# Remote-controlled rescue buoy

**Who needs it, and why**
- We rent rescue equipment to beaches, marinas and ferry operators. Their staff need to reach a swimmer in trouble without sending a second person in.
- The rescuer throws the buoy in, drives it out by radio, and tows the casualty back while they hold on.

**Performance**
- Tow 200 kg of people in the water.
- Go ahead and astern, and turn on the spot.
- 3.4 kW electrical input at full power, for at least 9 minutes.
- Radio control to 500 m with our 2.4 GHz, four-channel handset.

**Size and mass**
- Fit a rack bay of 1,100 × 950 × 300 mm.
- 18 kg at most, so that one person can throw it from a low quay.

**Strength and safety**
- Water entry at 40 g.
- 1,000 N pull on any grip or rope point.
- Stay afloat with the shell holed.
- The 12 mm test finger of IEC 60529 must not touch a moving part.
- Electrics to IP67.
- A stop on the craft for use ashore, which a casualty's tug can't trip.

**Environment and service**
- Salt water, sand, sun and rough handling through the season.
- One person with hand tools exchanges a drive unit in 20 minutes. Port and starboard take the same spares.
- Charge from our existing 29.4 V, 6 A chargers without opening the buoy.

**Volume and cost**
- 600 a year.
- Factory cost €2,800 at most, without handset and charger.
- Tooling €200,000 at most in all.

The designer's answer:

## What the throw, the tow and the charger fix

- **Entry:** a 4 kg battery at 40 g pushes with 4 × 40 × 9.81 = 1,570 N. I use 1,600 N, toward keel and bow.
- **Supply:** 29.4 V is seven lithium-ion cells at 4.2 V, so the pack is 25.2 V nominal. Full power is then 3,400 / 25.2 = 135 A.
- **Endurance:** 24 Ah / 135 A = 10.7 minutes.

## Keeping the casualty out of the stream

| Layout | Result |
|---|---|
| Straight board, 1,100 mm long, one jet | The casualty hangs at the stern, in the stream |
| U with one jet in the bow and a steered nozzle | The stream blows into the U, at the casualty; the steering needs another moving seal |
| Open screws under the legs | They meet sand and hands first, and need a cage |
| **U with a fixed jet in each leg** | Streams leave behind the tails; unequal thrust steers |

The U is 1,000 mm long, with more than 400 mm between its legs over the first 395 mm from the tails. The jets lie 299 mm either side of the centreline. One jet alone turns the buoy, even at rest, so there is no rudder.

## A hull within the tooling budget

Injection-moulded halves have about 0.43 m² of projected area. At 30 MPa that needs 13 MN of clamping force, and two tools of that size would take most of the €200,000. A rotomoulded HDPE hull needs one simpler mould and has no seam to weld. Its wall is 3.5 mm.

The handles are moulded in: 37 mm outside, 30 mm inside, with 28 mm behind them for the fingers. Straightened out, a handle is a built-in bar of about 220 mm and sees up to 4/27 × 1,000 N × 220 mm = 33 N·m, or 12 MPa on 2,820 mm³. HDPE yields near 24 MPa, less in hot sun; a handle of 29 mm would see 20 MPa. A rope eye sees F·R/π = 4.8 N·m, or 10 MPa as a straight bar, but about 18 MPa on its tight inner curve. Near 60 °C HDPE keeps about half its strength, so handles and eyes both need a larger section.

Foam is poured into both legs: 2 × 350 g at 40 kg/m³ is 17.5 litres, which carries more than the buoy's 16.7 kg.

Thirty blind M4 nuts in polyethylene plugs are spin-welded into the wall. Plain screws there would each be a leak.

## The jet: torque, thrust and air

The impeller is 56 mm across and runs in a 56.6 mm stainless ring. I estimate 12.4 litres a second through the 40 mm nozzle, which is 9.9 m/s.

- **Thrust:** 12.4 kg/s × 9.9 m/s = 123 N a jet; I size its parts for 130 N. Turning moment: 123 × 0.299 = 37 N·m.
- **Torque needed:** about 1.2 N·m at 11,500 rpm, an estimate for the tank run to confirm.
- **Torque available:** a 520 rpm/V motor gives 0.0184 N·m/A, so 68 A gives 1.25 N·m. It drives directly. The margin is only a few per cent.
- **Bearings:** two 608s, 37 mm apart, take thrust both ways. A water-lubricated bush steadies the shaft's tail.
- **Structure:** the duct carries housing and motor, and a folded bed ties duct and nozzle to the pocket's floor.

A pump that draws air loses thrust. The axis therefore lies as low as the intake plate allows, and a coaming on that plate squeezes a foam gasket from 3 to 2 mm to shut off the pocket's air.

The pocket floods. The motor and the potted speed controller are sealed, and pump pressure sends cooling water through both. Astern it turns to suction, so the tank run must show that they stay cool in reverse. Two lip seals, an O-ring and a gasket keep bearings and coupling dry.

Intake slots are under 5 mm wide. Ten vanes and a ring moulded through them guard the outlet. Vanes alone would pass a round of about 10 mm, and so a child's finger, though the blades start 63 mm inside; the ring leaves gaps of about 5 mm. It narrows the water's way to about 1,210 mm², 4% less than the nozzle's mouth; the tank run will show its cost in thrust. Outside the ring the gap narrows to 4 mm, so grit that just passes the intake slots can lodge there; the tank run must try that too.

## Holding the battery at 40 g

Posts, cradle and clamp form a cage round the battery. The clamp is screwed through the bay's rim to a 6.35 mm aluminium frame behind it. Without the frame, the screws would bend a flat 3.5 mm wall; with it, the load reaches the well's walls. The frame is in halves so that it passes the bay's mouth. Shims on the deck studs take up moulding tolerance.

A clear inner lid seals the bay on a 5 mm gasket, squeezed to 3.4 mm. The outer hatch only takes knocks, and its well drains.

## Leads, radio and stop

Of the battery's 16 mm² pair, the plus lead runs to a 150 A fuse and a solid-state isolator, then to an 80 A fuse a side; the returns meet on a bus bar. Each 10 mm² pair runs down a conduit in its leg and through a gland. A loop in the pocket lets the supply plug come out at the tail. The aerial stands on the bow's deck, ahead of the casualty's chest.

The stop is a magnetic key, screwed on by three turns. A tug can't unscrew it. Taking it off opens the isolator. Afloat, the handset stops the jets.

## Pieces, materials and processes

| Pieces | Material | Process, and what it asks |
|---|---|---|
| Hull | HDPE | Rotomoulded, routed, drilled; rounded edges, even wall |
| Hatch, intake and tail plates | ASA | Injection moulded; draft |
| Inner lid | Polycarbonate | Injection moulded |
| Duct, nozzle | PBT-GF30 | Injection moulded with slides; stock on the seats, then machined |
| Weld, leg and deck bosses | HDPE | Turned; flats for the welding driver |
| Impeller | Aluminium 6061 | Turned, milled, anodised; cutter room between blades |
| Housing, motor mount, coupling hub | Aluminium 6061 | Turned, anodised; hub also milled |
| Shaft, wear ring, spacers, key, cap | Stainless 316 | Turned; shaft also milled and ground |
| Pump bed | Aluminium 5052 | Laser-cut, folded |
| Cradle, clamp, rim frame | Aluminium 6061 | Laser-cut flat |
| Posts | Aluminium 6061 | Turned from hexagon bar |
| Stator bush; base plate | Acetal | Turned; laser-cut |
| Conduits | HDPE tube | Sawn |
| Fuse and branch links | Copper | Laser-cut, tinned |
| Control board | FR4 | Etched, soldered |
| Gaskets, cushions | Foam, nitrile | Die-cut |
| Bails | Stainless 316 | Bent wire |

Motors, controllers, battery, switchgear, receivers, seals, bearings and fittings are bought.

## Building it, and exchanging a jet

1. Weld inserts and bosses, leak-test the shell, pour the foam.
2. Fit rim frame, glands and leads, then the beds.
3. Build each jet on the bench, run it in a tank, and lower it in whole.
4. Fit switchboard, cage and battery, then lid and hatch.

To exchange a jet, take off the intake plate and tail plate (eight screws), pull one plug, undo two lug screws, slide the jet aft until its pins leave the bed, and lift it out. Both sides use the same jet.

## Check against the brief

| Target | Verdict |
|---|---|
| Rack bay | Met as drawn: 1,000 × 854 × 260 mm in 1,100 × 950 × 300 mm; to be measured again with the moved handles, the larger eyes, which set the width, and the righting bag |
| 18 kg | To be weighed; estimate 16.7 kg without righting bag or larger handles and eyes: 16 kg of pieces and 0.7 kg of leads |
| Tow 200 kg | Missed with a heavy casualty on the bow handles, who lifts the pumps to the surface; on the ropes, to be tested: 246 N from two jets, less what the ring in the vanes costs |
| Ahead, astern, turn on the spot | Missed if it lands inverted; keel down, to be tested: both drives reverse |
| 3.4 kW for 9 minutes | To be tested on an aged pack; 10.7 minutes nominal. 9 minutes take 84% of a new pack's charge, and 11,500 rpm over 22.1 V to the end: set the age for replacing the pack, or enlarge it |
| Radio, 500 m | To be tested |
| 40 g entry | To be drop-tested |
| 1,000 N pull | Missed in hot sun by these sums: 12 MPa in the handles and 18 MPa in the eyes, against about 12 MPa; to be tested once both are enlarged |
| Afloat when holed | Met by calculation, for the buoy alone: 17.5 litres of foam carry 17.5 kg, against 16.7 kg |
| 12 mm finger | Met: under 5 mm at the intake, about 5 mm at the vanes |
| IP67 | To be tested |
| Stop that a tug can't trip | To be tested; needs three turns |
| Salt, sand and sun | To be tested |
| Exchange in 20 minutes, shared spares | Spares met; time to be tested |
| 29.4 V charger | Met, through a capped socket in the U for 30 V and 10 A; what the pack's diode takes off the full charge is to be measured |
| €2,800 and €200,000 at 600 a year | Not costed; rotomoulding, one jet design for both sides and turned bosses serve it |

**Weak spots to mend**
- It must land keel down. Inverted, the jets can't prime, and it doesn't right itself. A gas-filled righting bag on the deck must turn it over and, once full, leave the aerial and the casualty's place free; its size has to be worked out, within the 0.8 kg the foam can still carry.
- Weight on the bow handles lifts the tails. I estimate that about 140 N there brings the pump axes to the surface, so a heavy casualty must hold the ropes or lie on the deck. In panic nobody chooses: the handles must move aft, to where a trim calculation keeps the pumps under, yet not so far that a casualty's legs trail in the streams.
- Handles and rope eyes have too little strength in hot sun: both need a larger section.

**Before release**

The model that follows has neither the moved handles nor the righting bag yet, nor the larger handles and eyes. Release waits for the table's open tests, a costing and three things:

1. Move the handles, enlarge them and the rope eyes, then load them hot and afloat, and tow a dummy whose legs must clear the streams.
2. Try a child-sized probe in the nozzle.
3. Size the bag, then capsize the buoy in a pool.

design.py (build123d, millimetres) builds the pieces and their assembly, and ends with product, the parts list, where each made piece names the folder of its shop programs. Its other words: bodies: what moves as one, the first standing still; joins: how the copies of a body hold; joints: a tree, each at 0 in the pose drawn; cables: drawn only; order: each copy with the way it comes from, and how far; show: about six seconds of the product at work; yearly: how many are made in a year; spec: the ratings, loads, sizes and flows of such a product; drives: what moves each axis; tools: tool points with their payload; balances: it walks, flies, swims or balances. Part 1 of 4:

FILE: design.py
import functools
import math

from build123d import *

# The buoy stands on its tails: +z is the bow, -y the keel side, +y the deck, +x port.

# ---- Hull
WALL, SOFTEN = 3.5, 1.45  # the melt rounds inner edges to this many walls
TAIL = 3  # the hull ends on the tail plates
LEG_X = 299
# Sections from the port tail to the centreline: inner edge x, z; outer edge x, z; depth of keel and of deck side;
# where the keel lies between the edges; fullness of the quarters (keel inner, keel outer, deck inner, deck outer).
STATIONS = [
    (217, -10, 381, -10, 131, 82, 0.50, 0.50, 0.50, 0.79, 0.70),
    (213, 145, 385, 145, 131, 82, 0.50, 0.465, 0.465, 0.80, 0.70),
    (209, 290, 389, 295, 131, 82, 0.50, 0.43, 0.43, 0.81, 0.70),
    (203, 395, 389, 431, 126, 82, 0.50, 0.44, 0.44, 0.82, 0.70),
    (191, 471, 355, 577, 139, 82, 0.47, 0.46, 0.48, 0.81, 0.68),
    (166, 519, 299, 732, 152, 82, 0.42, 0.48, 0.47, 0.77, 0.68),
    (130, 532, 225, 874, 162, 83, 0.38, 0.51, 0.48, 0.73, 0.69),
    (66, 525, 112, 974, 171, 88, 0.36, 0.53, 0.54, 0.70, 0.69),
    (0, 519, 0, 1000, 174, 91, 0.35, 0.55, 0.55, 0.69, 0.69),
]
DECK_Y = 84  # flat on the bow for the casualty's chest
TRANSOM_Z = 529  # flat in the U for the switch and the charging socket
BAND = [(-158, 540), (-156, 635), (-150, 716), (-139, 785), (-123, 842), (-97, 900), (-58, 953), (-23, 988), (2, 1012)]  # y, z of the sunk band
BAND_HALF, BAND_SLOPE, BAND_BLEND = 104, 26, 16
HANDLE_D, HANDLE_BEND, HANDLE_BLEND = 37, 26, 6
HANDLE = [(195, 877), (276, 884), (333, 781), (284, 706)]
EYES = [(360, 602), (403, 414), (398, 168)]
EYE_RING, EYE_TUBE, EYE_WALL = 15, 9, 3.2
EYE_FOOT = [(-6.3, 4, 45), (-4.5, 16.5, 47.5), (-2, 21, 50.5), (0, 27, 56), (3, 44, 76)]  # the blend at an eye's root: depth, width, length
EYE_MOUTH = [(-3.2, 8.6, 39.8), (-1.6, 12.4, 42), (0.6, 16, 45), (3.2, 24.6, 52), (5, 36, 67), (8.5, 40, 74)]  # and inside the wall
TAIL_R, RIM_R = 6, 1.2
RIM_FILL = 2.5  # the radius that the melt leaves behind a rim
SEAT_Y, PLATE_TOP, SEAT_R = -97, 294, 5
POCKET_HALF, POCKET_Y, POCKET_R, POCKET_DRAFT = 40, 6, 6, 2
PLATE_FOOT, POCKET_TOP = TAIL + 1, PLATE_TOP + 2.5  # the plate is free at both ends, for the seat's length strays by 1.5
HATCH_W, HATCH_TOP, HATCH_R = 178, 785, 8
WELL_Y, WELL_GAP, WELL_DRAFT = -100, 1.5, 1  # its floor is the gasket's land: a flat face of the mould, left at the full wall
BAY_Z, BAY_W, BAY_L, BAY_R = 682, 128, 152, 6.5
MOUTH = [(BAY_W, 123), (72, BAY_L)]  # a cross: the battery passes its middle, the posts its ends
CORNER_SCREWS = [(side * (HATCH_W / 2 - HATCH_R), HATCH_TOP - HATCH_R) for side in (1, -1)]
LID_SCREWS = [(x, z) for x in (76.5, -76.5) for z in (600, 649, 699, 748)] + [(x, z) for x in (27, -27) for z in (593, 771)]
RIM_SCREWS = [(x, BAY_Z + z) for x in (54, -54) for z in (-69, 69)]  # in the cross's corners, on the gasket's dry side
FRAME_SCREWS = [(x, BAY_Z + z) for x in (44, -44) for z in (-72, 72)]  # under the clamp
POSTS = [(x, BAY_Z + z) for x in (27, -27) for z in (-68.5, 68.5)]
DIMPLE_D, DIMPLE_DEEP, SEAT_D = 28, 4, 36
DECK_SEATS = [(79, 870, 9), (66.5, 924, 16)]  # y, z and tilt of breather and aerial, ahead of the casualty's chest
BED_SCREWS = [(x, z) for x in (22.5, -22.5) for z in (105, 178)]  # from the leg's axis
TAIL_SCREWS = [(x, y) for side in (1, -1) for x, y in ((56 * side, -20), (36 * side, 54))]
FITTING_X = 34
CONDUIT_Y = -26
INSERT_D, INSERT_L = 5, 5  # the moulded hole for a heat-set M4 insert, whose knurl melts into it
NUT_AF, NUT_L, NUT_THREAD, NUT_COLLAR, NUT_PLUG_L = 7, 10.5, 9, (9, 1.5), 13  # blind M4 nuts in polyethylene plugs, which are spin-welded into the hull
PORT_D, LEG_PORT_D, DECK_PORT_D, NUT_PORT_D, NUT_SINK_D = 25, 30, 16, 12, 16  # holes for bosses and plugs, and the plugs' countersink
WELD_GRIP, WELD_PILOT = 0.3, 0.3  # a plug is so much over its hole, which melts, and its pilot so much under
WELD_SEAM = 0.03  # round a boss's spigot: the melt from under its flange fills it
CLEAR_M4, CLEAR_M5, SINK_M4 = 4.5, 5.5, 9

# ---- Hatch, inner lid and intake plates
SKIRT, SKIRT_DRAFT, SKIRT_CHAMFER, DRAIN = 2.5, 0.7, 1.3, 2.5  # the skirt stands on the hull's land, clear of its round edge, and the well drains aft
HATCH_RIBS, RIB_T, RIB_Y, LID_RIB = (648, 702, 756), 1.6, -131, (116, 7)
HATCH_SCREWS = [(x, y, z) for x in (46, -46) for y, z in ((-149.4, 716), (-155.5, 634))]  # tops of the heads
HATCH_GRIP = 10.5
GASKET_T, GASKET_GAP, LID_T, COLLAR_D = 5, 3.4, 3, 7.4
DOME = (BAY_W, 156, 8)  # inside the lid
LID_Y = WELL_Y - GASKET_GAP
LID_HALF, LID_AFT, LID_FORE, LID_NIP, LID_ROOF = 85.5, 584, 780, 21.5, -126
KEEL_Y, PLATE_HALF, PLATE_T = -131, 52, 3
SLOTS, SLOT_W, SLOT_PITCH, FIELD_Z, FIELD_HALF, FIELD_LONG = 10, 4.6, 9, 198, 42, 70
EDGE_SLOT, EDGE_SLOT_R = 52, 0.8  # the chord of the outer slots, and the round at its ends
VENTS, VENT_Z, VENT_L = 5, 279, 12
PLATE_SCREWS = [(x * side, y, z) for x, y, z in ((37, -109.5, 274.5), (41, -105.5, 96)) for side in (1, -1)]  # under the heads
PLATE_BOSS_Y, EAR_ROOTS = -102.5, [(31, 266), (-31, 266), (33, 96), (-33, 96)]
PLATE_PLAYS = (1, 1, 0, 0)  # the upper holes are so much longer than wide, for plate and duct shrink unlike
BAR_FINS, BAR_TIES, FIN_Y, TIE_Y = 7, (175, 221), -111.5, -118  # under the grille
INTAKE_Z, INTAKE_GASKET_T = 180, 3
# The port half of three outlines round the intake, as x, z and corner radius
COAMING, COAMING_T = [(33, 90, 3), (33, 103, 6), (35.5, 110, 6), (35.5, 270.3, 12)], 1.5
INTAKE_FRAME = [(35.3, 86, 1), (35.3, 102, 2), (38, 106, 2), (38, 273.5, 17)]
INTAKE_WINDOW = [(31, 93.5, 2), (31, 267, 8)]

# ---- Water jet, about its own axis
AXIS_Y = -71  # as low as the intake plate lets it lie, so that the pump stays primed
FLOOR = POCKET_Y - AXIS_Y
SHELL, FLANGE_T = 3, 4
NOZZLE_D, NOZZLE_Z = 40, 1.5
IMPELLER_D, TIP_GAP, RING_OD, RING_Z, RING_PILOT = 56, 0.3, 60, 56, 3
RING_ID = IMPELLER_D + 2 * TIP_GAP
PRESS, PLUG_GRIP, SLIP = 0.1, 0.06, 0.04
JOINT_Z, JOINT_HALF, JOINT_SCREW, BLOCK_T = 86, 33.5, 27, 9
LUG_X, LUG_Y, LUG_RIBS = 22.5, 56, (16.6, 32)
FLANGE_CORES = [(14.5, -30.3, 2.6), (19.5, -30.6, 2.6), (21, -26, 3), (26, -21, 3.2), (31.3, -23, 2.6), (30.5, -18, 3), (30.5, -13, 2.6), (31.8, -31, 2.4)]  # x, y, diameter: they thin the flange's corners
VANES, VANE_T, VANE_Z, HUB_D, HUB_BORE, HUB_TOP = 10, 2.6, 30, 22, 16, 55  # no finger passes between ten vanes
VANE_RING = [(15.7, 6), (17.5, 6), (17.2, 34), (16, 34)]  # radius, z: nor a child's, with this ring through them
BUSH_Z, BUSH_L, BUSH_D, BUSH_PRESS = 35, 11, 4.5, 0.06
JOURNAL_D = BUSH_D - 0.09  # 0.06 of play once the bush is pressed in, and 0.04 when it has soaked
BLADES, PITCH, BLADE_ROOT, BLADE_TIP, BLADE_L, BLADE_GAP = 3, 50, 3.2, 1.8, 13.5, 7  # the bevels leave the tips an edge of 0.4
ROOT_FILLET = (3.3, 4.2)  # radial and axial
IMPELLER_Z, HUB_END, NOSE_L, PIN_D, PIN_SLOT = 56.5, 7.75, 3, 3, 5
IMPELLER_L, IMPELLER_WEB, WEB_BORE = BLADE_L + 2 * HUB_END + NOSE_L, 5, 6.1
SHOULDER_Z = IMPELLER_Z + IMPELLER_WEB  # the nut draws the impeller's web against it
PIN_Z = IMPELLER_Z + IMPELLER_L - PIN_SLOT + PIN_D / 2 + 0.5  # clear of the slot's floor: it carries torque only
RAMP_Z, RAMP_R, RAMP_SLOPE, FLARE = JOINT_Z + BLOCK_T, 60, 38, 5
FRAME_Y, EAR_Y, LUG_TOP = -30.5, SEAT_Y - 0.5 - AXIS_Y, LUG_Y + 7
BULKHEAD_Z, BULKHEAD_HALF, BULKHEAD_FOOT, PEG_D, PEG_L = 194, 27.5, -26, 5, 18
PEG_Z = BULKHEAD_Z - (INSERT_L + PEG_L) / 2  # a dowel's grooved middle third lies in the lug
SHAFT_D, SHAFT_Z, SHAFT_TOP, FLAT, MOTOR_FLAT = 8, BUSH_Z - 1, 186.5, 3, 3.5
BEARING_D, BEARING_W, BEARING_Z, SPACER_L = 22, 7, 135, 30  # 608; the shaft whirls above 15,000 rpm even with its tail bush worn out
CLIP_Z = BEARING_Z + 2 * BEARING_W + SPACER_L
FLAT_Z = CLIP_Z - 0.5
SEAL_D, SEAL_W, HOUSING_Z, TUBE_D, TUBE_WALL = 16, 5, 110, 30, 2.5
HOLLOW_HALF, HOLLOW_FLOOR = 15.5, -28.7  # under the tube
BARREL_RING, BARREL_GROOVE = (27, 1.5), (27.7, 186, 2)  # O-ring; its groove's diameter, z and width
SQUARE, SQUARE_CORNER, MOUNT_SCREW, SPIGOT_D = 50.8, 68, 20.5, 38
MOUNT_Z, MOUNT_L, MOUNT_WEB, RING_GROOVE = BULKHEAD_Z + 5, 15, 5, (41.1, 2.6)
MOTOR_D, MOTOR_L, MOTOR_PILOT, MOTOR_PCD = 50, 62, 21, 30  # over its water jacket; motor face: 4 x M4 on 30
MOTOR_GASKET, MOTOR_LAND = 1, (37, 0.8)  # the motor seats on the land, which stops the gasket's squeeze
MOUNT_TOP = MOUNT_L + MOTOR_LAND[1]
MOTOR_Z = MOUNT_Z + MOUNT_TOP
COUPLING_D, JAW_Z, JAW_L, JAW_BORE, JAW_ANGLE = 20, 189, 8, 12, 56
BED_T, BED_R, BED_HALF, BED_TOP, FINGER_X = 3.04, 3.8, 30, 47, 15
ESC_Y, ESC_Z, ESC_L, ESC_W, ESC_H, ESC_FOOT = 35, 100, 66, 38, 28, 2
ESC_SCREWS = [(24, 105), (-24, 105), (0, 172)]  # x, z
# Cooling water: from the tap behind the impeller through the controller's plate and the motor's jacket into the pocket.
TAP_Z, TAP_Y, ELBOW, COOL_X, COOL_Y, COOL_D = 49, 35, 8, -11, 39.5, 3
HOSE, NIPPLE, HOSE_CLIP, JACKET = (4, 7), (4.3, 9), (8, 4), (43, 47, 5, 33)  # jacket: its room's diameters, from, to
HOSE_L = ESC_Z - TAP_Z - ELBOW / 2
FLANGE_L, BOSS_L, BOSS_THREAD, BOSS_FLANGE, LEG_FLANGE = 3, 24, 13, (34, 30), (40, 36)  # flanges: diameter, across the driver's flats
CONDUIT_D, CONDUIT_WALL = 22, 1.5
FOAM_TOP, FOAM_SHRINK, CONDUIT_TOP = 460, 1.5, 560  # the conduit ends well above the foam's rise
CONDUIT_Z = POCKET_TOP - FLANGE_L + BOSS_THREAD

# Turned outlines as (radius, z)
SHAFT_OUTLINE = [
    (JOURNAL_D / 2 - 0.4, SHAFT_Z), (JOURNAL_D / 2, SHAFT_Z + 0.4), (JOURNAL_D / 2, BUSH_Z + BUSH_L + 0.5), (3, BUSH_Z + BUSH_L + 1.1),
    (3, SHOULDER_Z), (3.75, SHOULDER_Z), (SHAFT_D / 2 - 0.015, SHOULDER_Z + 0.9), (SHAFT_D / 2 - 0.015, 92), (SHAFT_D / 2, 92.2),
    (SHAFT_D / 2, BEARING_Z - 4), (5.4, BEARING_Z - 4), (5.4, BEARING_Z), (SHAFT_D / 2, BEARING_Z), (SHAFT_D / 2, SHAFT_TOP - 0.5), (SHAFT_D / 2 - 0.5, SHAFT_TOP)]
RELIEF = (2.3, IMPELLER_Z - 0.5, IMPELLER_Z + 1.5)  # behind the M6 thread: radius, from, to
HOUSING_OUTSIDE = [
    (9.4, HOUSING_Z), (10.5, HOUSING_Z + 3), (10.5, HOUSING_Z + 10), ((TUBE_D - SLIP) / 2, HOUSING_Z + 26),
    ((TUBE_D - SLIP) / 2, BULKHEAD_Z), (SQUARE_CORNER / 2, BULKHEAD_Z), (SQUARE_CORNER / 2, MOUNT_Z),
    (SPIGOT_D / 2 - 0.02, MOUNT_Z), (SPIGOT_D / 2 - 0.02, MOUNT_Z + 4), (SPIGOT_D / 2 - 0.5, MOUNT_Z + 5)]
BEARING_BORE = [
    (12.5, MOUNT_Z + 5), (12, MOUNT_Z + 4.5), (12, CLIP_Z + 5), (BEARING_D / 2, CLIP_Z + 3), (BEARING_D / 2, BEARING_Z), (9.75, BEARING_Z), (9.75, BEARING_Z - 5)]
SEAL_BORE = [(SEAL_D / 2 + 0.4, HOUSING_Z), (SEAL_D / 2, HOUSING_Z + 1), (SEAL_D / 2, HOUSING_Z + 2 * SEAL_W + 1)]
SHAFT_WAY, CLIP_GROOVE = 9.5, (23, 1.1)  # groove for DIN 472 22 x 1
MOUNT_BORE = [
    (RING_GROOVE[0] / 2 + 0.3, 0), (RING_GROOVE[0] / 2, 0.5), (RING_GROOVE[0] / 2, RING_GROOVE[1]), (SPIGOT_D / 2, RING_GROOVE[1]),
    (SPIGOT_D / 2, MOUNT_L - MOUNT_WEB), (MOTOR_PILOT / 2, MOUNT_L - MOUNT_WEB), (MOTOR_PILOT / 2, MOUNT_TOP)]
MOUNT_FACE = [(MOTOR_LAND[0] / 2, MOUNT_TOP), (MOTOR_LAND[0] / 2, MOUNT_L), (SQUARE_CORNER / 2, MOUNT_L)]
IMPELLER_BLANK = [
    (HUB_D / 2 - 0.4, 0), (HUB_D / 2, 0.4), (HUB_D / 2, HUB_END), (IMPELLER_D / 2, HUB_END), (IMPELLER_D / 2, HUB_END + BLADE_L),
    (HUB_D / 2, HUB_END + BLADE_L), (HUB_D / 2, IMPELLER_L - NOSE_L), (HUB_D / 2 - NOSE_L, IMPELLER_L)]
IMPELLER_BORE = [(SHAFT_D / 2 + 0.3, IMPELLER_L), (SHAFT_D / 2, IMPELLER_L - 0.3), (SHAFT_D / 2, IMPELLER_WEB), (WEB_BORE / 2, IMPELLER_WEB), (WEB_BORE / 2, 0)]

# ---- Battery bay. All of it
# Posts, cradle and clamp are one cage. It is bolted through the land to a frame, which reaches to the well's walls, and stands on shims on the deck's bosses.
FRAME_T, FRAME_HALF, FRAME_AFT, FRAME_FORE = 6.35, 86, (556, 566), 784  # it covers the land's flat back; its aft edge follows the transom
FRAME_NIP, FRAME_R, FRAME_GAP = 22, 8, 1  # the nip clears the plug of the hatch's corner screw
DECK_SHIM = (5.2, 14, 1.5)  # bore, outside, thickness: chosen from 0 to 3 by a depth gauge from the land
POST_AF, SHELF_POST, BATTERY_POST, STUD_L = 12.7, 32, 132, 13
CRADLE_T, CRADLE_WINDOW, CLAMP_T, CLAMP_WINDOW, CLAMP, LEAD_NOTCH = 4.76, (72, 72), 6.35, (92, 72), (124, 154), (34, 53)
CUSHION, CUSHION_Z = (14, 104, 3), 45
CLAMP_Y = WELL_Y
CRADLE_Y = CLAMP_Y + BATTERY_POST + CRADLE_T
BASE_Y, BASE_T, BASE_GAP = CRADLE_Y + SHELF_POST, 4, [(4, 4), (4, 2)]  # the face that carries the units; how much smaller the plates are than the mouth
DECK_FLANGE, DECK_STUD = (26, 22), (7, 7, 14)  # stud: its knurled body's diameter and length, its thread's length
STUD_Y = BASE_Y + BASE_T + DECK_SHIM[2]
DECK_BOSS_L = DECK_Y - STUD_Y
BATTERY, BATTERY_HANDLE = (122, 119, 128), (88, 10, 24, 14)  # handle: long, wide, high, ahead of the middle
BATTERY_RIB = (3, 48, 6)  # two on each end; they stand in the windows of cradle and clamp
BATTERY_Y = CRADLE_Y - CRADLE_T - (BATTERY_POST - BATTERY[2]) / 2
PLUG_Z = 671
# The switchgear, from the middle of the bay. From starboard: two branch fuses, isolator, main fuse, a free lane, return bar.
TERMINAL_H, BARRIER_H, TERMINAL_PITCH, FUSE_PITCH, LINK_T, LINK_W = 18, 26, 15, 30, 1.52, 12
GEAR_AT, GEAR_L, POLE_AFT = -34.75, 49.5, -48
POLE_FORE = POLE_AFT + FUSE_PITCH
STARBOARD_FUSE, PORT_FUSE, ISOLATOR_OUT, ISOLATOR_IN, MAIN_FUSE = (-54.5 + k * TERMINAL_PITCH for k in range(5))
FUSES, ISOLATOR_X, RETURN_X = (MAIN_FUSE, PORT_FUSE, STARBOARD_FUSE), (ISOLATOR_IN + ISOLATOR_OUT) / 2, 47
RETURN_INNER, RETURN_OUTER = RETURN_X - TERMINAL_PITCH / 2, RETURN_X + TERMINAL_PITCH / 2
GEAR_FEET = [(0, POLE_AFT + 8), (0, POLE_FORE - 8)]
BOX, BOX_Z, BOX_WALL, BOX_LID = (90, 64, 26), 709.5, 2.5, 3
BOX_SCREWS = [(x, z) for x in (39, -39) for z in (26, -26)]
BOX_SOCKETS, SOCKET_H, AERIAL_H = [(side, z) for side in (1, -1) for z in (10, -10)], 16, 8
# M8 connectors, IEC 61076-2-104. Each port has its own contacts, so that no plug enters another's socket.
BOX_LINES = {"Port": (5, 3), "Key": (3, 2), "Starboard": (6, 3), "Isolator": (4, 4)}  # poles of the socket, and of its header on the board
CONTACT_D, CONTACT_PCD, CONTACT_L, INSULATOR_D = 0.8, 3.4, 6, 5.5  # one size of pin
CONTACT_ANGLES = {2: (8, 172), 3: (0, 90, 180), 4: (-16, 53, 127, 196), 5: (-15, 35, 90, 145, 195), 6: (-30, 30, 90, 150, 210)}  # the sixth stands in the middle
BOARD, BOARD_H, BOARD_SCREWS, HEADER_X = (60, 48, 1.6), 9, [(x, z) for x in (26, -26) for z in (20, -20)], 23.7

# ---- Fittings in the U, and the grab ropes
FITTING_HEAD = 4.5
FACE_Z = TRANSOM_Z - FLANGE_L - FITTING_HEAD  # the face of switch and socket
CAP_D, CAP_L, PIVOT, PIVOT_DEEP = 20, 14, 11.5, 3  # key and charging cap alike
CAP_THREAD, KEY_THREAD, CUP_THREAD, CUP_FLOOR = 16, 14, (4.8, 8), 9.5  # M16 x 1 and M14 x 1, so that they can't be swapped; from, to
CUP_MOUTH, CUP_CORD, MAGNET = 1, 2, (10, 3)  # the mouth is so much wider than the thread, for an O-ring of that cord
TETHER_D, TETHER_L, TETHER_GROOVE, TETHER_AT = 1.2, 45, (18.4, 1.5), (0.8, 8.1)  # grooves on the fitting and on its cap
BAIL_WIRE, BAIL_HALF, BAIL_DROP, BAIL_R = 1.6, 12.5, 11, (2, 5)
STRAP_W, STRAP_T, STRAP_L, CRIMP = 15, 1.2, 108, (22, 43)
ROPE_D = 8


def tan(degrees):
    return math.tan(math.radians(degrees))


def square(half):
    return [(x, y) for x in (half, -half) for y in (half, -half)]


def meridian(outline):
    """The half section of a round piece, from (radius, z) corners."""
    with BuildSketch(Plane.XZ) as section:
        Polygon(*outline, align=None)
    return section.sketch


def turned(outline):
    section = meridian(outline)
    with BuildPart() as piece:
        revolve(section, Axis.Z)
    return piece.part


def sleeve(bore, outside, length, lead=0):
    """The outline of a ring that stands on z = 0, with lead-in chamfers outside."""
    r, big = bore / 2, outside / 2
    rim = [(big - lead, 0), (big, lead), (big, length - lead), (big - lead, length)] if lead else [(big, 0), (big, length)]
    return [(r, 0), *rim, (r, length)]


def ring_groove(d, z, width):
    """The half section of an outside groove with its floor at that diameter."""
    return meridian([(d / 2, z), (d, z), (d, z + width), (d / 2, z + width)])


def both_sides(half, middle):
    """Corners (x, z, radius) of a symmetric outline from its port half, with z taken from the middle."""
    side = [(x, z - middle, r) for x, z, r in half]
    return side + [(-x, y, r) for x, y, r in side[::-1]]


def rounded_outline(corners):
    with BuildSketch() as outline:
        with BuildLine():
            FilletPolyline([corner[:2] for corner in corners], radius=[corner[2] for corner in corners], close=True)
        make_face()
    return outline.sketch


UP = (Align.CENTER, Align.CENTER, Align.MIN)
DOWN = (Align.CENTER, Align.CENTER, Align.MAX)


# ---------------------------------------------------------------- The skin
@functools.cache
def slopes(values):
    """Slopes of the fair curve through one column of the stations."""
    m = [values[1] - values[0]] * (len(values) - 1) + [values[-1] - values[-2]]
    for _ in range(30):
        for i in range(1, len(values) - 1):
            m[i] = (3 * (values[i + 1] - values[i - 1]) - m[i - 1] - m[i + 1]) / 4
    return m


@functools.cache
def station(s):
    """The section at s: 0 is the port tail, 8 the centreline, 16 the starboard tail."""
    rows = STATIONS + [(-r[0], r[1], -r[2], *r[3:]) for r in STATIONS[-2::-1]]
    k = min(max(int(s), 0), len(rows) - 2)
    t = s - k
    return [(1 - t) ** 2 * ((1 + 2 * t) * c[k] + t * slopes(c)[k]) + t * t * ((3 - 2 * t) * c[k + 1] + (t - 1) * slopes(c)[k + 1]) for c in zip(*rows)]


def skin_point(s, turn):
    """Round a section in quarters: 0 deck, 1 inner edge, 2 keel, 3 outer edge."""
    xi, zi, xo, zo, keel, deck, crown, *full = station(s)
    quarter, t = divmod(turn % 4, 1)
    edge, depth, k = [(0, deck, full[2]), (0, -keel, full[0]), (1, -keel, full[1]), (1, deck, full[3])][int(quarter)]
    t = t if quarter % 2 else 1 - t
    across = crown + (edge - crown) * ((1 - t) ** 2 * (1 + 2 * t) + 3 * k * t * t * (1 - t))
    return Vector(xi + (xo - xi) * across, depth * (t * t * (3 - 2 * t) + 3 * k * t * (1 - t) ** 2), zi + (zo - zi) * across)


def inward(s, turn, h=0.001):
    return (skin_point(s + h, turn) - skin_point(s - h, turn)).cross(skin_point(s, turn + h) - skin_point(s, turn - h)).normalized()


def skin_section(s, inset):
    """Four cubic quarters, drawn in by inset square to the skin."""
    xi, zi, xo, zo, *_ = station(s)
    across, up = Vector(xo - xi, 0, zo - zi).normalized(), Vector(0, 1, 0)

    def point(turn):
        normal = inward(s, turn)
        in_plane = across * normal.dot(across) + up * normal.Y
        return skin_point(s, turn) + in_plane * (inset / in_plane.dot(in_plane))

    quarters = []
    for q, (leave, arrive) in enumerate([(across, up), (up, across)] * 2):
        a, middle, b = point(q), point(q + 0.5), point((q + 1) % 4)
        bulge = (middle - (a + b) / 2) * (8 / 3)
        quarters.append(Edge.make_bezier(a, a + leave * bulge.dot(leave), b + arrive * bulge.dot(arrive), b))
    return Wire(quarters)


@functools.cache
def skin(inset):
    """The U as one smooth solid, from tail to tail."""
    return Solid.make_loft([skin_section(k / 3, inset) for k in range(6 * (len(STATIONS) - 1) + 1)])


def band(inset):
    """The cutter of the sunk band that runs over the bow."""
    def profile(x, lift):
        line = Edge.make_spline([(x, y, z) for y, z in BAND])
        points = [line @ (k / 12) + Vector(1, 0, 0).cross(line % (k / 12)) * lift for k in range(13)]
        a, b = points[0], points[-1]
        rest = Wire.make_polygon([b, (x, b.Y, 1100), (x, -260, 1100), (x, -260, a.Z), a], close=False)
        return Wire([Edge.make_spline(points, parameters=list(range(13))), *rest.edges()])

    half, rise = BAND_HALF + inset * tan(BAND_SLOPE / 2), 30
    far = half + rise / tan(BAND_SLOPE)
    tool = Solid.make_loft([profile(-far, rise - inset), profile(-half, -inset), profile(half, -inset), profile(far, rise - inset)], ruled=True)
    with BuildPart() as cutter:
        add(tool)
        fillet(cutter.edges().filter_by_position(Axis.X, -half - 1, half + 1).sort_by(SortBy.LENGTH)[-4:].filter_by(lambda e: e.center().Y > -200), BAND_BLEND + inset)
    return cutter.part


def keel_side(y):
    """A plane at y that looks toward the keel; its x and y are the buoy's x and z."""
    return Plane.XZ.offset(-y)


def well(inset):
    """The cutter of the well under the hatch; it runs out aft."""
    gap = WELL_GAP + inset
    with BuildPart() as tool:
        with BuildSketch(keel_side(WELL_Y + inset)):
            with Locations((0, HATCH_TOP + gap)):
                RectangleRounded(HATCH_W + 2 * gap, 300, HATCH_R + gap, align=(Align.CENTER, Align.MAX))
        extrude(amount=90, taper=-WELL_DRAFT)
        fillet(tool.faces().sort_by(Axis.Y)[-1].edges(), 2 + inset)
    return tool.part


def pocket(inset):
    """The cutter of a leg's pump pocket and of the seat for its intake plate; open at the tail."""
    floor_half = POCKET_HALF - (POCKET_Y - SEAT_Y) * tan(POCKET_DRAFT)
    half = [(floor_half + inset, POCKET_Y + inset), (POCKET_HALF + inset, SEAT_Y + inset), (90, SEAT_Y + inset), (90, -170)]
    with BuildPart() as tool:
        with BuildSketch(Plane.XY.offset(-30)) as section:
            Polygon(*[(-x, y) for x, y in half], *half[::-1], align=None)
            fillet(section.vertices().group_by(Axis.Y)[-1], POCKET_R + inset)
            fillet(section.vertices().group_by(Axis.Y)[1].sort_by(Axis.X)[1:3], POCKET_R - inset)
        extrude(amount=30 + POCKET_TOP + inset, dir=(0, 0, 1))
        front = tool.faces().sort_by(Axis.Z)[-1]
        fillet([e for e in front.edges() if e.center().Y > SEAT_Y - 1], SEAT_R + inset)
    return tool.part


def handle(side, inset):
    path = [Vector(side * x, 0, z) for x, z in HANDLE]
    with BuildPart() as tube:
        with BuildLine() as line:
            FilletPolyline(path, radius=HANDLE_BEND)
        with BuildSketch(Plane(path[0], x_dir=(0, 1, 0), z_dir=path[1] - path[0])):
            Circle(HANDLE_D / 2 - inset)
        sweep(path=line.wire())
    return tube.part


def dimple(d, inset):
    """The cutter of a dimple in the deck, whose floor is the plane z = 0."""
    with BuildPart() as tool:
        with BuildSketch(Plane.XY.offset(-inset)):
            Circle(d / 2 + inset * tan(22.5))
        extrude(amount=DIMPLE_DEEP + inset + 4, taper=-45)
        if inset:
            fillet(tool.edges().sort_by(Axis.Z)[0], SOFTEN * inset)
    return tool.part


def eyes(inset):
    """The six rope eyes: hollow rings that blend into the flanks."""
    with BuildPart() as rings:
        for x, z in EYES:
            with Locations(Plane.XZ * Pos(x, z)):
                Torus(EYE_RING, EYE_TUBE - min(inset, EYE_WALL))
            s = min((k / 100 for k in range(800)), key=lambda s: (skin_point(s, 3) - Vector(x, 0, z)).length)
            for deep, wide, long in EYE_MOUTH if inset else EYE_FOOT:
                with BuildSketch(Plane(skin_point(s, 3), x_dir=(0, 1, 0), z_dir=inward(s, 3)).offset(deep)):
                    SlotOverall(long, wide, rotation=90)
            loft(ruled=True)
        mirror(about=Plane.YZ)
    return rings.part


@functools.cache
def bow(inset):
    """The skin with its band, whose crests are blended."""
    body, cutter = skin(inset), band(inset)
    with BuildPart() as shaped:
        add(body)
        add(cutter, mode=Mode.SUBTRACT)
        fillet(shaped.edges(Select.NEW), BAND_BLEND - inset)
    return shaped.part


@functools.cache
def hull_body(inset):
    """All that the hull's outside encloses (inset 0), or the room inside its wall."""
    body, grips, rings = bow(inset), [handle(side, inset) for side in (1, -1)], eyes(inset)
    hatch_well, pump_pocket = well(inset), pocket(inset)
    dimples = [(dimple(DIMPLE_D, inset), DECK_FEET), (dimple(SEAT_D, inset), DECK_FITTINGS)]
    with BuildPart() as hull:
        add(body)
        split(bisect_by=Plane.XY.offset(TAIL + inset), keep=Keep.TOP)
        fillet(hull.edges().group_by(Axis.Z)[0], TAIL_R - inset)
        split(bisect_by=keel_side(DECK_Y - inset), keep=Keep.TOP)
        with Locations((0, 0, TRANSOM_Z + inset)):
            Box(240, 140, 40, align=(Align.CENTER, Align.CENTER, Align.MAX), mode=Mode.SUBTRACT)
        add(grips)
        fillet([e for e in hull.edges(Select.NEW) if e.geom_type == GeomType.BSPLINE], HANDLE_BLEND + inset)
        add(rings)
        for recess in (hatch_well, pump_pocket.moved(Pos(LEG_X, 0)), pump_pocket.moved(Pos(-LEG_X, 0))):
            add(recess, mode=Mode.SUBTRACT)
            fillet(hull.edges(Select.NEW), RIM_FILL if inset else RIM_R)
        for tool, places in dimples:
            with Locations(*places):
                add(tool, mode=Mode.SUBTRACT)
    return hull.part


LEGS = (LEG_X, -LEG_X)
DECK_FEET = [Pos(x, DECK_Y - DIMPLE_DEEP, z) * Rot(-90, 0, 0) for x, z in POSTS]  # z points out of the deck
DECK_FITTINGS = [Pos(0, y, z) * Rot(tilt - 90, 0, 0) for y, z, tilt in DECK_SEATS]
WELL_NUTS = [((x, WELL_Y, z), (0, 1, 0)) for x, z in LID_SCREWS + CORNER_SCREWS]
BED_NUTS = [((leg + x, POCKET_Y, z), (0, 1, 0)) for leg in LEGS for x, z in BED_SCREWS]
TAIL_NUTS = [((leg + x, y, TAIL), (0, 0, 1)) for leg in LEGS for x, y in TAIL_SCREWS]
HULL_NUTS = WELL_NUTS + BED_NUTS + TAIL_NUTS


def mouths(holes):
    return [Plane(at, z_dir=along).location for at, along in holes]


def hull_holes():
    """The holes drilled after moulding: mouth, direction, diameter, countersink. A plug or a boss is welded into each that the water can reach."""
    return ([(at, along, NUT_PORT_D, NUT_SINK_D) for at, along in HULL_NUTS]
            + [((x, WELL_Y, z), (0, 1, 0), CLEAR_M4, sink) for spots, sink in ((RIM_SCREWS, 0), (FRAME_SCREWS, SINK_M4)) for x, z in spots]
            + [((leg, CONDUIT_Y, POCKET_TOP), (0, 0, 1), LEG_PORT_D, 0) for leg in LEGS]
            + [((x, 0, TRANSOM_Z), (0, 0, 1), PORT_D, 0) for x in (FITTING_X, -FITTING_X)]
            + [(tuple(seat.position), tuple(-seat.z_axis.direction), d, 0) for seats, d in ((DECK_FITTINGS, PORT_D), (DECK_FEET, DECK_PORT_D)) for seat in seats])


def wall_hole(d, sink):
    """The cutter of a hole through the wall, whose outside is the plane z = 0."""
    mouth = [(0, -0.5), (sink / 2 + 0.5, -0.5), (d / 2, (sink - d) / 2)] if sink else [(0, -WALL / 2), (d / 2, -WALL / 2)]
    return turned([*mouth, (d / 2, 1.5 * WALL), (0, 1.5 * WALL)])


def make_hull():
    outside, room = hull_body(0), hull_body(WALL)
    holes = [Plane(at, z_dir=along) * wall_hole(d, sink) for at, along, d, sink in hull_holes()]
    with BuildPart() as openings:
        with BuildSketch(keel_side(WELL_Y)):  # mouth of the battery bay
            with Locations((0, BAY_Z)):
                for size in MOUTH:
                    RectangleRounded(*size, BAY_R)
        extrude(amount=2 * WALL, both=True)
        add(holes)
    with BuildPart() as hull:
        add(outside)
        add([room, openings.part], mode=Mode.SUBTRACT)
    return hull.part


def make_foam():
    """Closed-cell foam, poured into the port leg with the buoy standing; it draws off the polyethylene as it cures."""
    inset = WALL + FOAM_SHRINK
    room, pump_pocket = skin(inset), pocket(inset)
    with BuildPart() as foam:
        add(room)
        with Locations((LEG_X, 0, TAIL + inset)):
            Box(300, 320, FOAM_TOP - TAIL - inset, align=UP, mode=Mode.INTERSECT)
        chamfer(foam.edges().group_by(Axis.Z)[0], WALL)
        with Locations((LEG_X, 0, 0)):
            add(pump_pocket, mode=Mode.SUBTRACT)
        with Locations((LEG_X, CONDUIT_Y, POCKET_TOP)):
            Cylinder(CONDUIT_D / 2, FOAM_TOP, align=UP, mode=Mode.SUBTRACT)
            Cylinder(LEG_PORT_D / 2, BOSS_L - FLANGE_L, align=UP, mode=Mode.SUBTRACT)
        with Locations(*[place for place in mouths(BED_NUTS + TAIL_NUTS) if place.position.X > 0]):
            Cylinder((NUT_PORT_D - WELD_PILOT) / 2, NUT_PLUG_L, align=UP, mode=Mode.SUBTRACT)
    return foam.part


def make_starboard_foam(port_foam):
    with BuildPart() as foam:
        mirror(port_foam, Plane.YZ)
    return foam.part


# ---------------------------------------------------------------- Covers
def hatch_block(inset, below):
    """The drafted block from which the bow's skin cuts the hatch."""
    grow = (60 + below) * tan(SKIRT_DRAFT) - inset
    with BuildPart() as block:
        with BuildSketch(keel_side(WELL_Y + below)):
            with Locations((0, HATCH_TOP + grow)):
                RectangleRounded(HATCH_W + 2 * grow, 300, HATCH_R + grow, align=(Align.CENTER, Align.MAX))
        extrude(amount=80, taper=SKIRT_DRAFT)
        if not inset:
            chamfer(block.faces().sort_by(Axis.Y)[-1].edges(), SKIRT_CHAMFER)
    return block.part


def hatch_features():
    """Bosses under the hatch, and the screw holes through them."""
    with BuildPart() as bosses:
        for x, y, z in HATCH_SCREWS:
            with Locations(keel_side(y + HATCH_GRIP) * Pos(x, z)):
                Cone(5, 5.3, HATCH_GRIP - 1.5, align=UP)
        for x, z in CORNER_SCREWS:
            with BuildSketch(keel_side(WELL_Y)):
                with Locations((x, z)):
                    Circle(6.6)
            extrude(amount=39.3, taper=-0.6)
    with BuildPart() as holes:
        for x, y, z in HATCH_SCREWS:
            with Locations(keel_side(y) * Pos(x, z)):
                Cone(4.5, 4.6, 5, align=UP)
                Cone(CLEAR_M4 / 2, 4.5, 4.5 - CLEAR_M4 / 2, align=DOWN)
                Cylinder(CLEAR_M4 / 2, HATCH_GRIP, align=DOWN)
        for x, z in CORNER_SCREWS:
            with Locations(keel_side(WELL_Y - WALL) * Pos(x, z)):
                Cone(4, 4.45, 45, align=UP)
                Cylinder(CLEAR_M4 / 2, WALL, align=DOWN)
    return bosses.part, holes.part


def hatch_outside(below=0):
    return bow(0) & hatch_block(0, below)


def hatch_room():
    """The hollow under the hatch, less the ribs that take a slam to the skirt."""
    hollow = bow(WALL) & hatch_block(SKIRT, 1)
    with BuildPart() as room:
        add(hollow)
        with BuildSketch(keel_side(RIB_Y)):
            with Locations(*[(0, z) for z in HATCH_RIBS]):
                Rectangle(HATCH_W, RIB_T)
        extrude(amount=30, taper=-0.55, mode=Mode.SUBTRACT)
    return room.part


def hatch_drain():
    with BuildPart() as gap:
        with BuildSketch(keel_side(WELL_Y + 1)):
            with Locations((0, TRANSOM_Z)):
                Rectangle(HATCH_W + 2 * SKIRT, LID_AFT - TRANSOM_Z, align=(Align.CENTER, Align.MIN))
        extrude(amount=DRAIN + 1, taper=3)
    return gap.part


def make_hatch():
    outside, room, drain, (bosses, holes) = hatch_outside(), hatch_room(), hatch_drain(), hatch_features()
    with BuildPart() as hatch:
        add(outside)
        add(room, mode=Mode.SUBTRACT)
        add(drain, mode=Mode.SUBTRACT)
        add(bosses)
        add(holes, mode=Mode.SUBTRACT)
    return hatch.part


# The inner lid and its gasket lie about the middle of the bay, with z toward the keel.
LID_HOLES = [(x, z - BAY_Z) for x, z in LID_SCREWS]
LID_CORNERS = both_sides([(LID_HALF, LID_AFT, 14), (LID_HALF, LID_FORE - LID_NIP, 4), (LID_HALF - LID_NIP, LID_FORE, 4)], BAY_Z)
GASKET_WINDOW, GASKET_HOLE = (DOME[0] + 2, DOME[1] + 2, DOME[2] + 1), COLLAR_D + 0.6


def lid_dome(wall):
    with BuildPart() as dome:
        with BuildSketch():
            RectangleRounded(DOME[0] + 2 * wall, DOME[1] + 2 * wall, DOME[2] + wall)
        extrude(amount=LID_Y - LID_ROOF + wall, taper=1.5)
        fillet(dome.edges().group_by(Axis.Z)[-1], 4 + wall)
    return dome.part


def make_inner_lid():
    outline, dome, room = rounded_outline(LID_CORNERS), lid_dome(LID_T), lid_dome(0)
    with BuildPart() as lid:
        extrude(outline, LID_T, dir=(0, 0, 1))
        add(dome)
        add(room, mode=Mode.SUBTRACT)
        with Locations(*LID_HOLES):  # collars stop the gasket's squeeze
            Cylinder(COLLAR_D / 2, GASKET_GAP, align=DOWN)
            Cylinder(CLEAR_M4 / 2, 4 * LID_T, mode=Mode.SUBTRACT)
        with BuildSketch(Plane.XY.offset(LID_Y - LID_ROOF + LID_T)):  # a rib carries each pair of posts to the dome's walls
            with Locations(*[(0, z - BAY_Z) for x, _, z in HATCH_SCREWS if x > 0]):
                Rectangle(LID_RIB[0], 0.6 * LID_T)
        extrude(amount=LID_RIB[1], taper=0.6)
        for x, y, z in HATCH_SCREWS:  # posts for the hatch
            top = LID_Y - y - HATCH_GRIP
            high = top - (LID_Y - LID_ROOF + LID_T)
            with Locations((x, z - BAY_Z, top)):
                Cone(4.9, 4.6, high + 0.5, align=DOWN)
                Cylinder(INSERT_D / 2, INSERT_L, align=DOWN, mode=Mode.SUBTRACT)
                Cone(2.1, 2.35, high, align=DOWN, mode=Mode.SUBTRACT)
    return lid.part


def make_lid_gasket():
    """Closed-cell silicone foam, squeezed by 1.6, which takes up the waves of the moulded land."""
    outline = rounded_outline(LID_CORNERS)
    with BuildPart() as gasket:
        extrude(outline, GASKET_T, dir=(0, 0, 1))
        with BuildSketch():
            RectangleRounded(*GASKET_WINDOW)
            with Locations(*LID_HOLES):
                Circle(GASKET_HOLE / 2)
        extrude(amount=GASKET_T, mode=Mode.SUBTRACT)
    return gasket.part


# Intake and tail plates lie about the leg's axis, at the buoy's y and z.
def plate_section(inset):
    """The keel of a leg, from seat to seat; with an inset, the room under the plate."""
    half, crown = PLATE_HALF - 1.25 * inset, KEEL_Y + inset
    with BuildSketch() as section:
        with BuildLine():
            Bezier((-half, SEAT_Y), (0, 2 * crown - SEAT_Y), (half, SEAT_Y))
            Line((half, SEAT_Y), (-half, SEAT_Y))
        make_face()
    return section.sketch


def plate_grille():
    """The oval of slots, whose outer two follow its curve, and the vents that flood and drain the pocket, drawn toward the keel."""
    outer, half = (SLOTS - 1) / 2 * SLOT_PITCH, (SLOT_W - 0.4) / 2
    with BuildSketch() as segments:
        with BuildLine():
            curve = ThreePointArc((outer - half, -EDGE_SLOT / 2), (outer + half, 0), (outer - half, EDGE_SLOT / 2))
            Line(curve @ 1, curve @ 0)
        make_face()
        fillet(segments.vertices(), EDGE_SLOT_R)
    with BuildPart() as openings:
        with BuildSketch(keel_side(SEAT_Y)):
            with Locations((0, FIELD_Z)), PolarLocations(0, 2):
                add(segments.sketch)
            for x in [k * SLOT_PITCH - outer for k in range(1, SLOTS - 1)]:
                with Locations((x, FIELD_Z)):
                    SlotOverall(round(2 * FIELD_LONG * math.sqrt(1 - (x / FIELD_HALF) ** 2)), 2 * half, rotation=90)
            with Locations((0, VENT_Z)), GridLocations(SLOT_PITCH, 0, VENTS, 1):
                SlotOverall(VENT_L, 2 * half, rotation=90)
        extrude(amount=40, taper=-0.5)
    return openings.part


def plate_screw_holes():
    with BuildPart() as openings:
        for (x, y, z), play in zip(PLATE_SCREWS, PLATE_PLAYS):
            for d, deep, draft in ((8, 15, 0.75), (CLEAR_M4, y - SEAT_Y, 0)):
                with BuildSketch(keel_side(y)):
                    with Locations((x, z)):
                        SlotOverall(d + play, d, rotation=90) if play else Circle(d / 2)
                extrude(amount=deep, taper=-draft)
    return openings.part


def plate_reliefs():
    """Under the plate: its upper corners follow the seat's round, and the duct's bosses have room."""
    with BuildPart() as reliefs:
        with BuildSketch(Plane.YZ):
            with BuildLine():
                corner = RadiusArc((SEAT_Y + 0.2, PLATE_TOP - 6.5), (SEAT_Y - 6.5, PLATE_TOP + 0.2), -8)
                Polyline(corner @ 1, (SEAT_Y + 2, PLATE_TOP + 2), corner @ 0)
            make_face()
        extrude(amount=PLATE_HALF + 1, both=True)
        with Locations(*[keel_side(PLATE_BOSS_Y) * Pos(x, z) for x, _, z in PLATE_SCREWS]):
            Cone(5.2, 5, SEAT_Y - PLATE_BOSS_Y, align=DOWN)
    return reliefs.part


def slot_blades():
    """The slots, as far in as the ties that cross under them."""
    grille = plate_grille()
    with BuildPart() as blades:
        add(grille)
        split(bisect_by=keel_side(TIE_Y), keep=Keep.TOP)
    return blades.part


def make_intake_plate():
    outside, inside, mid_wall = plate_section(0), plate_section(PLATE_T), plate_section(PLATE_T / 2)
    openings, blades = [plate_reliefs(), plate_grille(), plate_screw_holes()], slot_blades()
    (_, aft, _), *_, (half, fore, _) = COAMING
    rim = keel_side(AXIS_Y + FRAME_Y - SHELL - INTAKE_GASKET_T * 2 / 3) * rounded_outline(both_sides(COAMING, 0))
    outer, inner = offset(rim, COAMING_T / 2), offset(rim, -COAMING_T / 2)
    with BuildPart() as under:  # screw bosses, and a coaming that keeps the pump from drawing air out of the pocket
        extrude(outer, 30, dir=(0, -1, 0), taper=-0.6)
        extrude(inner, 30, dir=(0, -1, 0), taper=0.6, mode=Mode.SUBTRACT)
        for (x, _, z), play in zip(PLATE_SCREWS, PLATE_PLAYS):
            with Locations(keel_side(PLATE_BOSS_Y) * Pos(x, z)):
                Cone(5.2 + play / 2, 5.5 + play / 2, 20, align=UP)
        extrude(mid_wall, PLATE_TOP, dir=(0, 0, 1), mode=Mode.INTERSECT)
    with BuildPart() as grid:  # a fin under each bar but the outer two, and two ties from side to side
        with BuildSketch(keel_side(FIN_Y)):
            with Locations(*[(0, z) for z in BAR_TIES]):
                Rectangle(2 * half, RIB_T)
        extrude(amount=20, taper=-0.55)
        extrude(inside, PLATE_TOP, dir=(0, 0, 1), mode=Mode.INTERSECT)
        add(blades, mode=Mode.SUBTRACT)
        with BuildSketch(keel_side(FIN_Y)):
            with Locations((0, (aft + fore) / 2)), GridLocations(SLOT_PITCH, 0, BAR_FINS, 1):
                Rectangle(RIB_T, fore - aft)
        extrude(amount=20, taper=-0.55)
        extrude(mid_wall, PLATE_TOP, dir=(0, 0, 1), mode=Mode.INTERSECT)
        extrude(rim, 30, dir=(0, -1, 0), mode=Mode.INTERSECT)
    with BuildPart() as plate:
        extrude(outside.moved(Pos(0, 0, PLATE_FOOT)), PLATE_TOP - PLATE_FOOT, dir=(0, 0, 1))
        extrude(inside, PLATE_TOP, dir=(0, 0, 1), mode=Mode.SUBTRACT)
        add(under.part)
        for opening in openings:
            add(opening, mode=Mode.SUBTRACT)
        add(grid.part)
    return plate.part


def make_intake_gasket():
    """Closed-cell foam on the duct's frame; the coaming squeezes it by a third. It lies about the middle of the intake."""
    outline, window = (rounded_outline(both_sides(half, INTAKE_Z)) for half in (INTAKE_FRAME, INTAKE_WINDOW))
    with BuildPart() as gasket:
        extrude(outline, INTAKE_GASKET_T, dir=(0, 0, 1))
        extrude(window, INTAKE_GASKET_T, dir=(0, 0, 1), mode=Mode.SUBTRACT)
    return gasket.part

def make_tail_plate():
    outline = Face(skin_section(0, 0).translate((-LEG_X, 0, -STATIONS[0][1])))
    lip_out, lip_in, collar = plate_section(PLATE_T + 0.3), plate_section(PLATE_T + 2.1), NOZZLE_D / 2 + SHELL + 0.8
    with BuildPart() as lip:  # locates the foot of the intake plate
        extrude(lip_out, TAIL + 3, dir=(0, 0, 1))
        extrude(lip_in, TAIL + 3, dir=(0, 0, 1), mode=Mode.SUBTRACT)
        split(bisect_by=keel_side(SEAT_Y - 6), keep=Keep.TOP)
    with BuildPart() as plate:
        extrude(outline, TAIL, dir=(0, 0, 1))
        add(lip.part)
        with Locations((0, AXIS_Y)):  # collar round the nozzle
            Cone(collar + 2.2, collar + 2, TAIL + 2, align=UP)
            Cone(collar - 0.1, collar + 0.1, TAIL + 2, align=UP, mode=Mode.SUBTRACT)
        with BuildSketch():  # the pocket's air and the spent cooling water leave here
            with Locations((0, POCKET_Y - 16)), GridLocations(SLOT_PITCH, 0, VENTS, 1):
                SlotOverall(20, SLOT_W, rotation=90)
        extrude(amount=TAIL, mode=Mode.SUBTRACT)
        with Locations(*[Pos(x, y) * Rot(180, 0, 0) for x, y in TAIL_SCREWS]):
            CounterSinkHole(CLEAR_M4 / 2, SINK_M4 / 2, counter_sink_angle=90)
    return plate.part


# ---------------------------------------------------------------- The water jet
def trough(wall, start):
    """The intake's channel: a flared U that climbs from the impeller to the keel."""
    def section(z):
        bend = RAMP_R * math.sin(math.radians(RAMP_SLOPE))
        run = min(max(z - RAMP_Z, 0), bend)
        lean = math.asin(run / RAMP_R)
        centre = wall * (1 / math.cos(lean) - 1) - RAMP_R * (1 - math.cos(lean)) - max(z - RAMP_Z - bend, 0) * tan(RAMP_SLOPE)
        r, a = RING_ID / 2 + 0.1 + wall, math.radians(FLARE)
        side, far = (r * math.cos(a), centre + r * math.sin(a)), (r * math.cos(a) + 70 * math.sin(a), centre - 70)
        left, right = (Vector(k * side[0], side[1], z) for k in (-1, 1))
        return Wire([Edge.make_three_point_arc(right, (0, centre + r, z), left),
                     *Wire.make_polygon([left, (-far[0], far[1], z), (far[0], far[1], z), right], close=False).edges()])

    return Solid.make_loft([section(start + 10 * k) for k in range(13)])


def duct_mouth():
    """The water's way, open toward the keel; its aft wall has draft."""
    channel = trough(0, RAMP_Z - 2)
    with BuildPart() as mouth:
        add(channel)
        split(bisect_by=Plane((0, RING_ID / 2, RAMP_Z - 0.1), z_dir=(0, -tan(1), 1)), keep=Keep.TOP)
    return mouth.part


def duct_cores(stock=0):
    """What the slides leave open; stock stays on the two seats and in the dowels' holes. Aft: bore, ring's pilot, inserts, corings. Forward: the tube, the hollow under it, inserts, dowels."""
    r, hood = TUBE_D / 2, trough(SHELL, RAMP_Z - 4)
    way = meridian([(0, RAMP_Z + 20), (r - 3.5 * stock, RAMP_Z + 20), (r - stock, BULKHEAD_Z - 2), (r, BULKHEAD_Z - 2), (r + 0.7, BULKHEAD_Z), (r + 0.7, BULKHEAD_Z + 1), (0, BULKHEAD_Z + 1)])
    with BuildPart() as aft:
        with Locations((0, 0, JOINT_Z - 1)):
            Cone(RING_ID / 2, RING_ID / 2 - 0.1, BLOCK_T + 1, align=UP)
            Cylinder((RING_OD + PRESS + SLIP) / 2 - stock, RING_PILOT + 1.2, align=UP)
            with Locations(*square(JOINT_SCREW)):
                Cylinder(INSERT_D / 2, INSERT_L + 3, align=UP)
            for x, y, d in FLANGE_CORES:
                with Locations((x, y), (-x, y)):
                    Cone(d / 2, d / 2 - 0.1, BLOCK_T - 1.5, align=UP)
    with BuildPart() as fore:
        with BuildSketch(Plane.XY.offset(BULKHEAD_Z + 1)):
            with Locations((0, HOLLOW_FLOOR)):
                Rectangle(2 * HOLLOW_HALF, -HOLLOW_FLOOR - 9.5, align=(Align.CENTER, Align.MIN))
            Circle(r + TUBE_WALL - 0.3, mode=Mode.SUBTRACT)
        extrude(amount=-32, taper=0.55)
        add(hood, mode=Mode.SUBTRACT)
        revolve(way, Axis.Z)
        with Locations(*[(x, y, BULKHEAD_Z + 1) for x, y in square(MOUNT_SCREW)]):
            Cylinder(INSERT_D / 2, INSERT_L + 2, align=DOWN)
        with Locations((LUG_X, LUG_Y, BULKHEAD_Z + 1), (-LUG_X, LUG_Y, BULKHEAD_Z + 1)):
            Cylinder(PEG_D / 2 - stock, INSERT_L + 1, align=DOWN)  # ISO 8742: 5 H11
    return aft.part, fore.part


def duct_solid(stock=0):
    """The duct before it is cored; stock stays on its two faces."""
    outside, deep, r = trough(SHELL, RAMP_Z - 4), JOINT_HALF - FRAME_Y, TUBE_D / 2 + TUBE_WALL
    frame = keel_side(FRAME_Y) * rounded_outline(both_sides(INTAKE_FRAME, 0))
    with BuildPart() as block:  # the flange for the nozzle
        with BuildSketch(Plane.XY.offset(JOINT_Z - stock)) as face:
            Polygon((-JOINT_HALF - deep * tan(1), FRAME_Y), (JOINT_HALF + deep * tan(1), FRAME_Y), (JOINT_HALF, JOINT_HALF), (-JOINT_HALF, JOINT_HALF), align=None)
            fillet(face.vertices().group_by(Axis.Y)[-1], JOINT_HALF - JOINT_SCREW)
        extrude(amount=BLOCK_T + stock)
        split(bisect_by=Plane((0, JOINT_SCREW, JOINT_Z + INSERT_L), z_dir=(0, tan(0.6), 1)), keep=Keep.BOTTOM)
    with BuildPart() as gussets:  # from the channel to the bulkhead
        with BuildSketch(keel_side(FRAME_Y)):
            with Locations((BULKHEAD_HALF - 1.5, BULKHEAD_Z - 1), (1.5 - BULKHEAD_HALF, BULKHEAD_Z - 1)):
                Rectangle(3, 62, align=(Align.CENTER, Align.MAX))
        extrude(amount=-50, taper=0.6)
        split(bisect_by=Plane((0, MOUNT_SCREW - 7, BULKHEAD_Z), z_dir=(0, 1, -tan(24))), keep=Keep.BOTTOM)
    with BuildPart() as tube:  # closed from the channel's roof to the bulkhead, so that the pump draws no air along the housing
        with BuildSketch(Plane.XY.offset(BULKHEAD_Z - 1)):
            Circle(r)
            Polygon((-r - 0.5, FRAME_Y), (r + 0.5, FRAME_Y), (r, 0), (-r, 0), align=None)
        extrude(amount=RAMP_Z + 22 - BULKHEAD_Z)
    with BuildPart() as bulkhead:  # carries the bearing housing; two lugs with dowels reach to the bed
        with BuildSketch(keel_side(FRAME_Y)):
            with Locations((0, BULKHEAD_Z + 2)):
                Rectangle(2 * BULKHEAD_HALF + 2, 2 + INSERT_L + 0.5, align=(Align.CENTER, Align.MAX))
        extrude(amount=FRAME_Y - LUG_TOP, taper=0.55)
        split(bisect_by=Plane.XY.offset(BULKHEAD_Z + stock), keep=Keep.BOTTOM)
        with Locations((0, BULKHEAD_FOOT, BULKHEAD_Z)):
            Box(3 * BULKHEAD_HALF, 10, 2, align=(Align.CENTER, Align.MAX, Align.MIN), mode=Mode.SUBTRACT)
        with BuildSketch(Plane.XY.offset(BULKHEAD_Z + 1)):  # way for leads and hose
            Polygon((-FINGER_X, BULKHEAD_HALF), (FINGER_X, BULKHEAD_HALF), (FINGER_X + 1, FLOOR), (-FINGER_X - 1, FLOOR), align=None)
        extrude(amount=-10, mode=Mode.SUBTRACT)
    with BuildPart() as bosses:  # for the speed controller, cored down to the wall that they stand on
        with Locations(*[keel_side(ESC_Y) * Pos(x, z) for x, z in ESC_SCREWS]):
            Cone(4.6, 5, 30, align=UP)
            Cylinder(INSERT_D / 2, INSERT_L, align=UP, mode=Mode.SUBTRACT)
            Cone(2.4, 2.1, 25, align=UP, mode=Mode.SUBTRACT)
    with BuildPart() as duct:
        add(outside)
        split(bisect_by=keel_side(FRAME_Y - 1), keep=Keep.BOTTOM)
        add([block.part, bulkhead.part, gussets.part, tube.part, bosses.part])
        extrude(frame, SHELL, dir=(0, -1, 0))
        with BuildSketch(keel_side(PLATE_BOSS_Y - AXIS_Y)):  # ears for the intake plate
            for (x, _, z), root in zip(PLATE_SCREWS, EAR_ROOTS):
                SlotCenterPoint((Vector(x, z) + Vector(root)) / 2, root, 8)
        extrude(amount=-SHELL)
        with Locations(*[keel_side(EAR_Y) * Pos(x, z) for x, _, z in PLATE_SCREWS]):
            Cone(4.5, 4.7, INSERT_L, align=UP)
            Cylinder(INSERT_D / 2, INSERT_L, align=UP, mode=Mode.SUBTRACT)
    return duct.part


def make_intake_duct():
    """The wear ring's pilot and the tube are bored in line."""
    solid, hollows = duct_solid(), [duct_mouth(), *duct_cores()]
    with BuildPart() as duct:
        add(solid)
        for hollow in hollows:
            add(hollow, mode=Mode.SUBTRACT)
    return duct.part


def nozzle_way(stock):
    """The outline of the water's way through the nozzle; stock is left on the ring's seat and on the flange."""
    seat = [(RING_OD / 2 - 2 * stock, RING_Z), (RING_OD / 2 - stock, JOINT_Z + stock)]
    return [(NOZZLE_D / 2, NOZZLE_Z), (NOZZLE_D / 2 + 0.1, 6), (RING_ID / 2 - 0.3, 44), (RING_ID / 2, RING_Z), *seat]
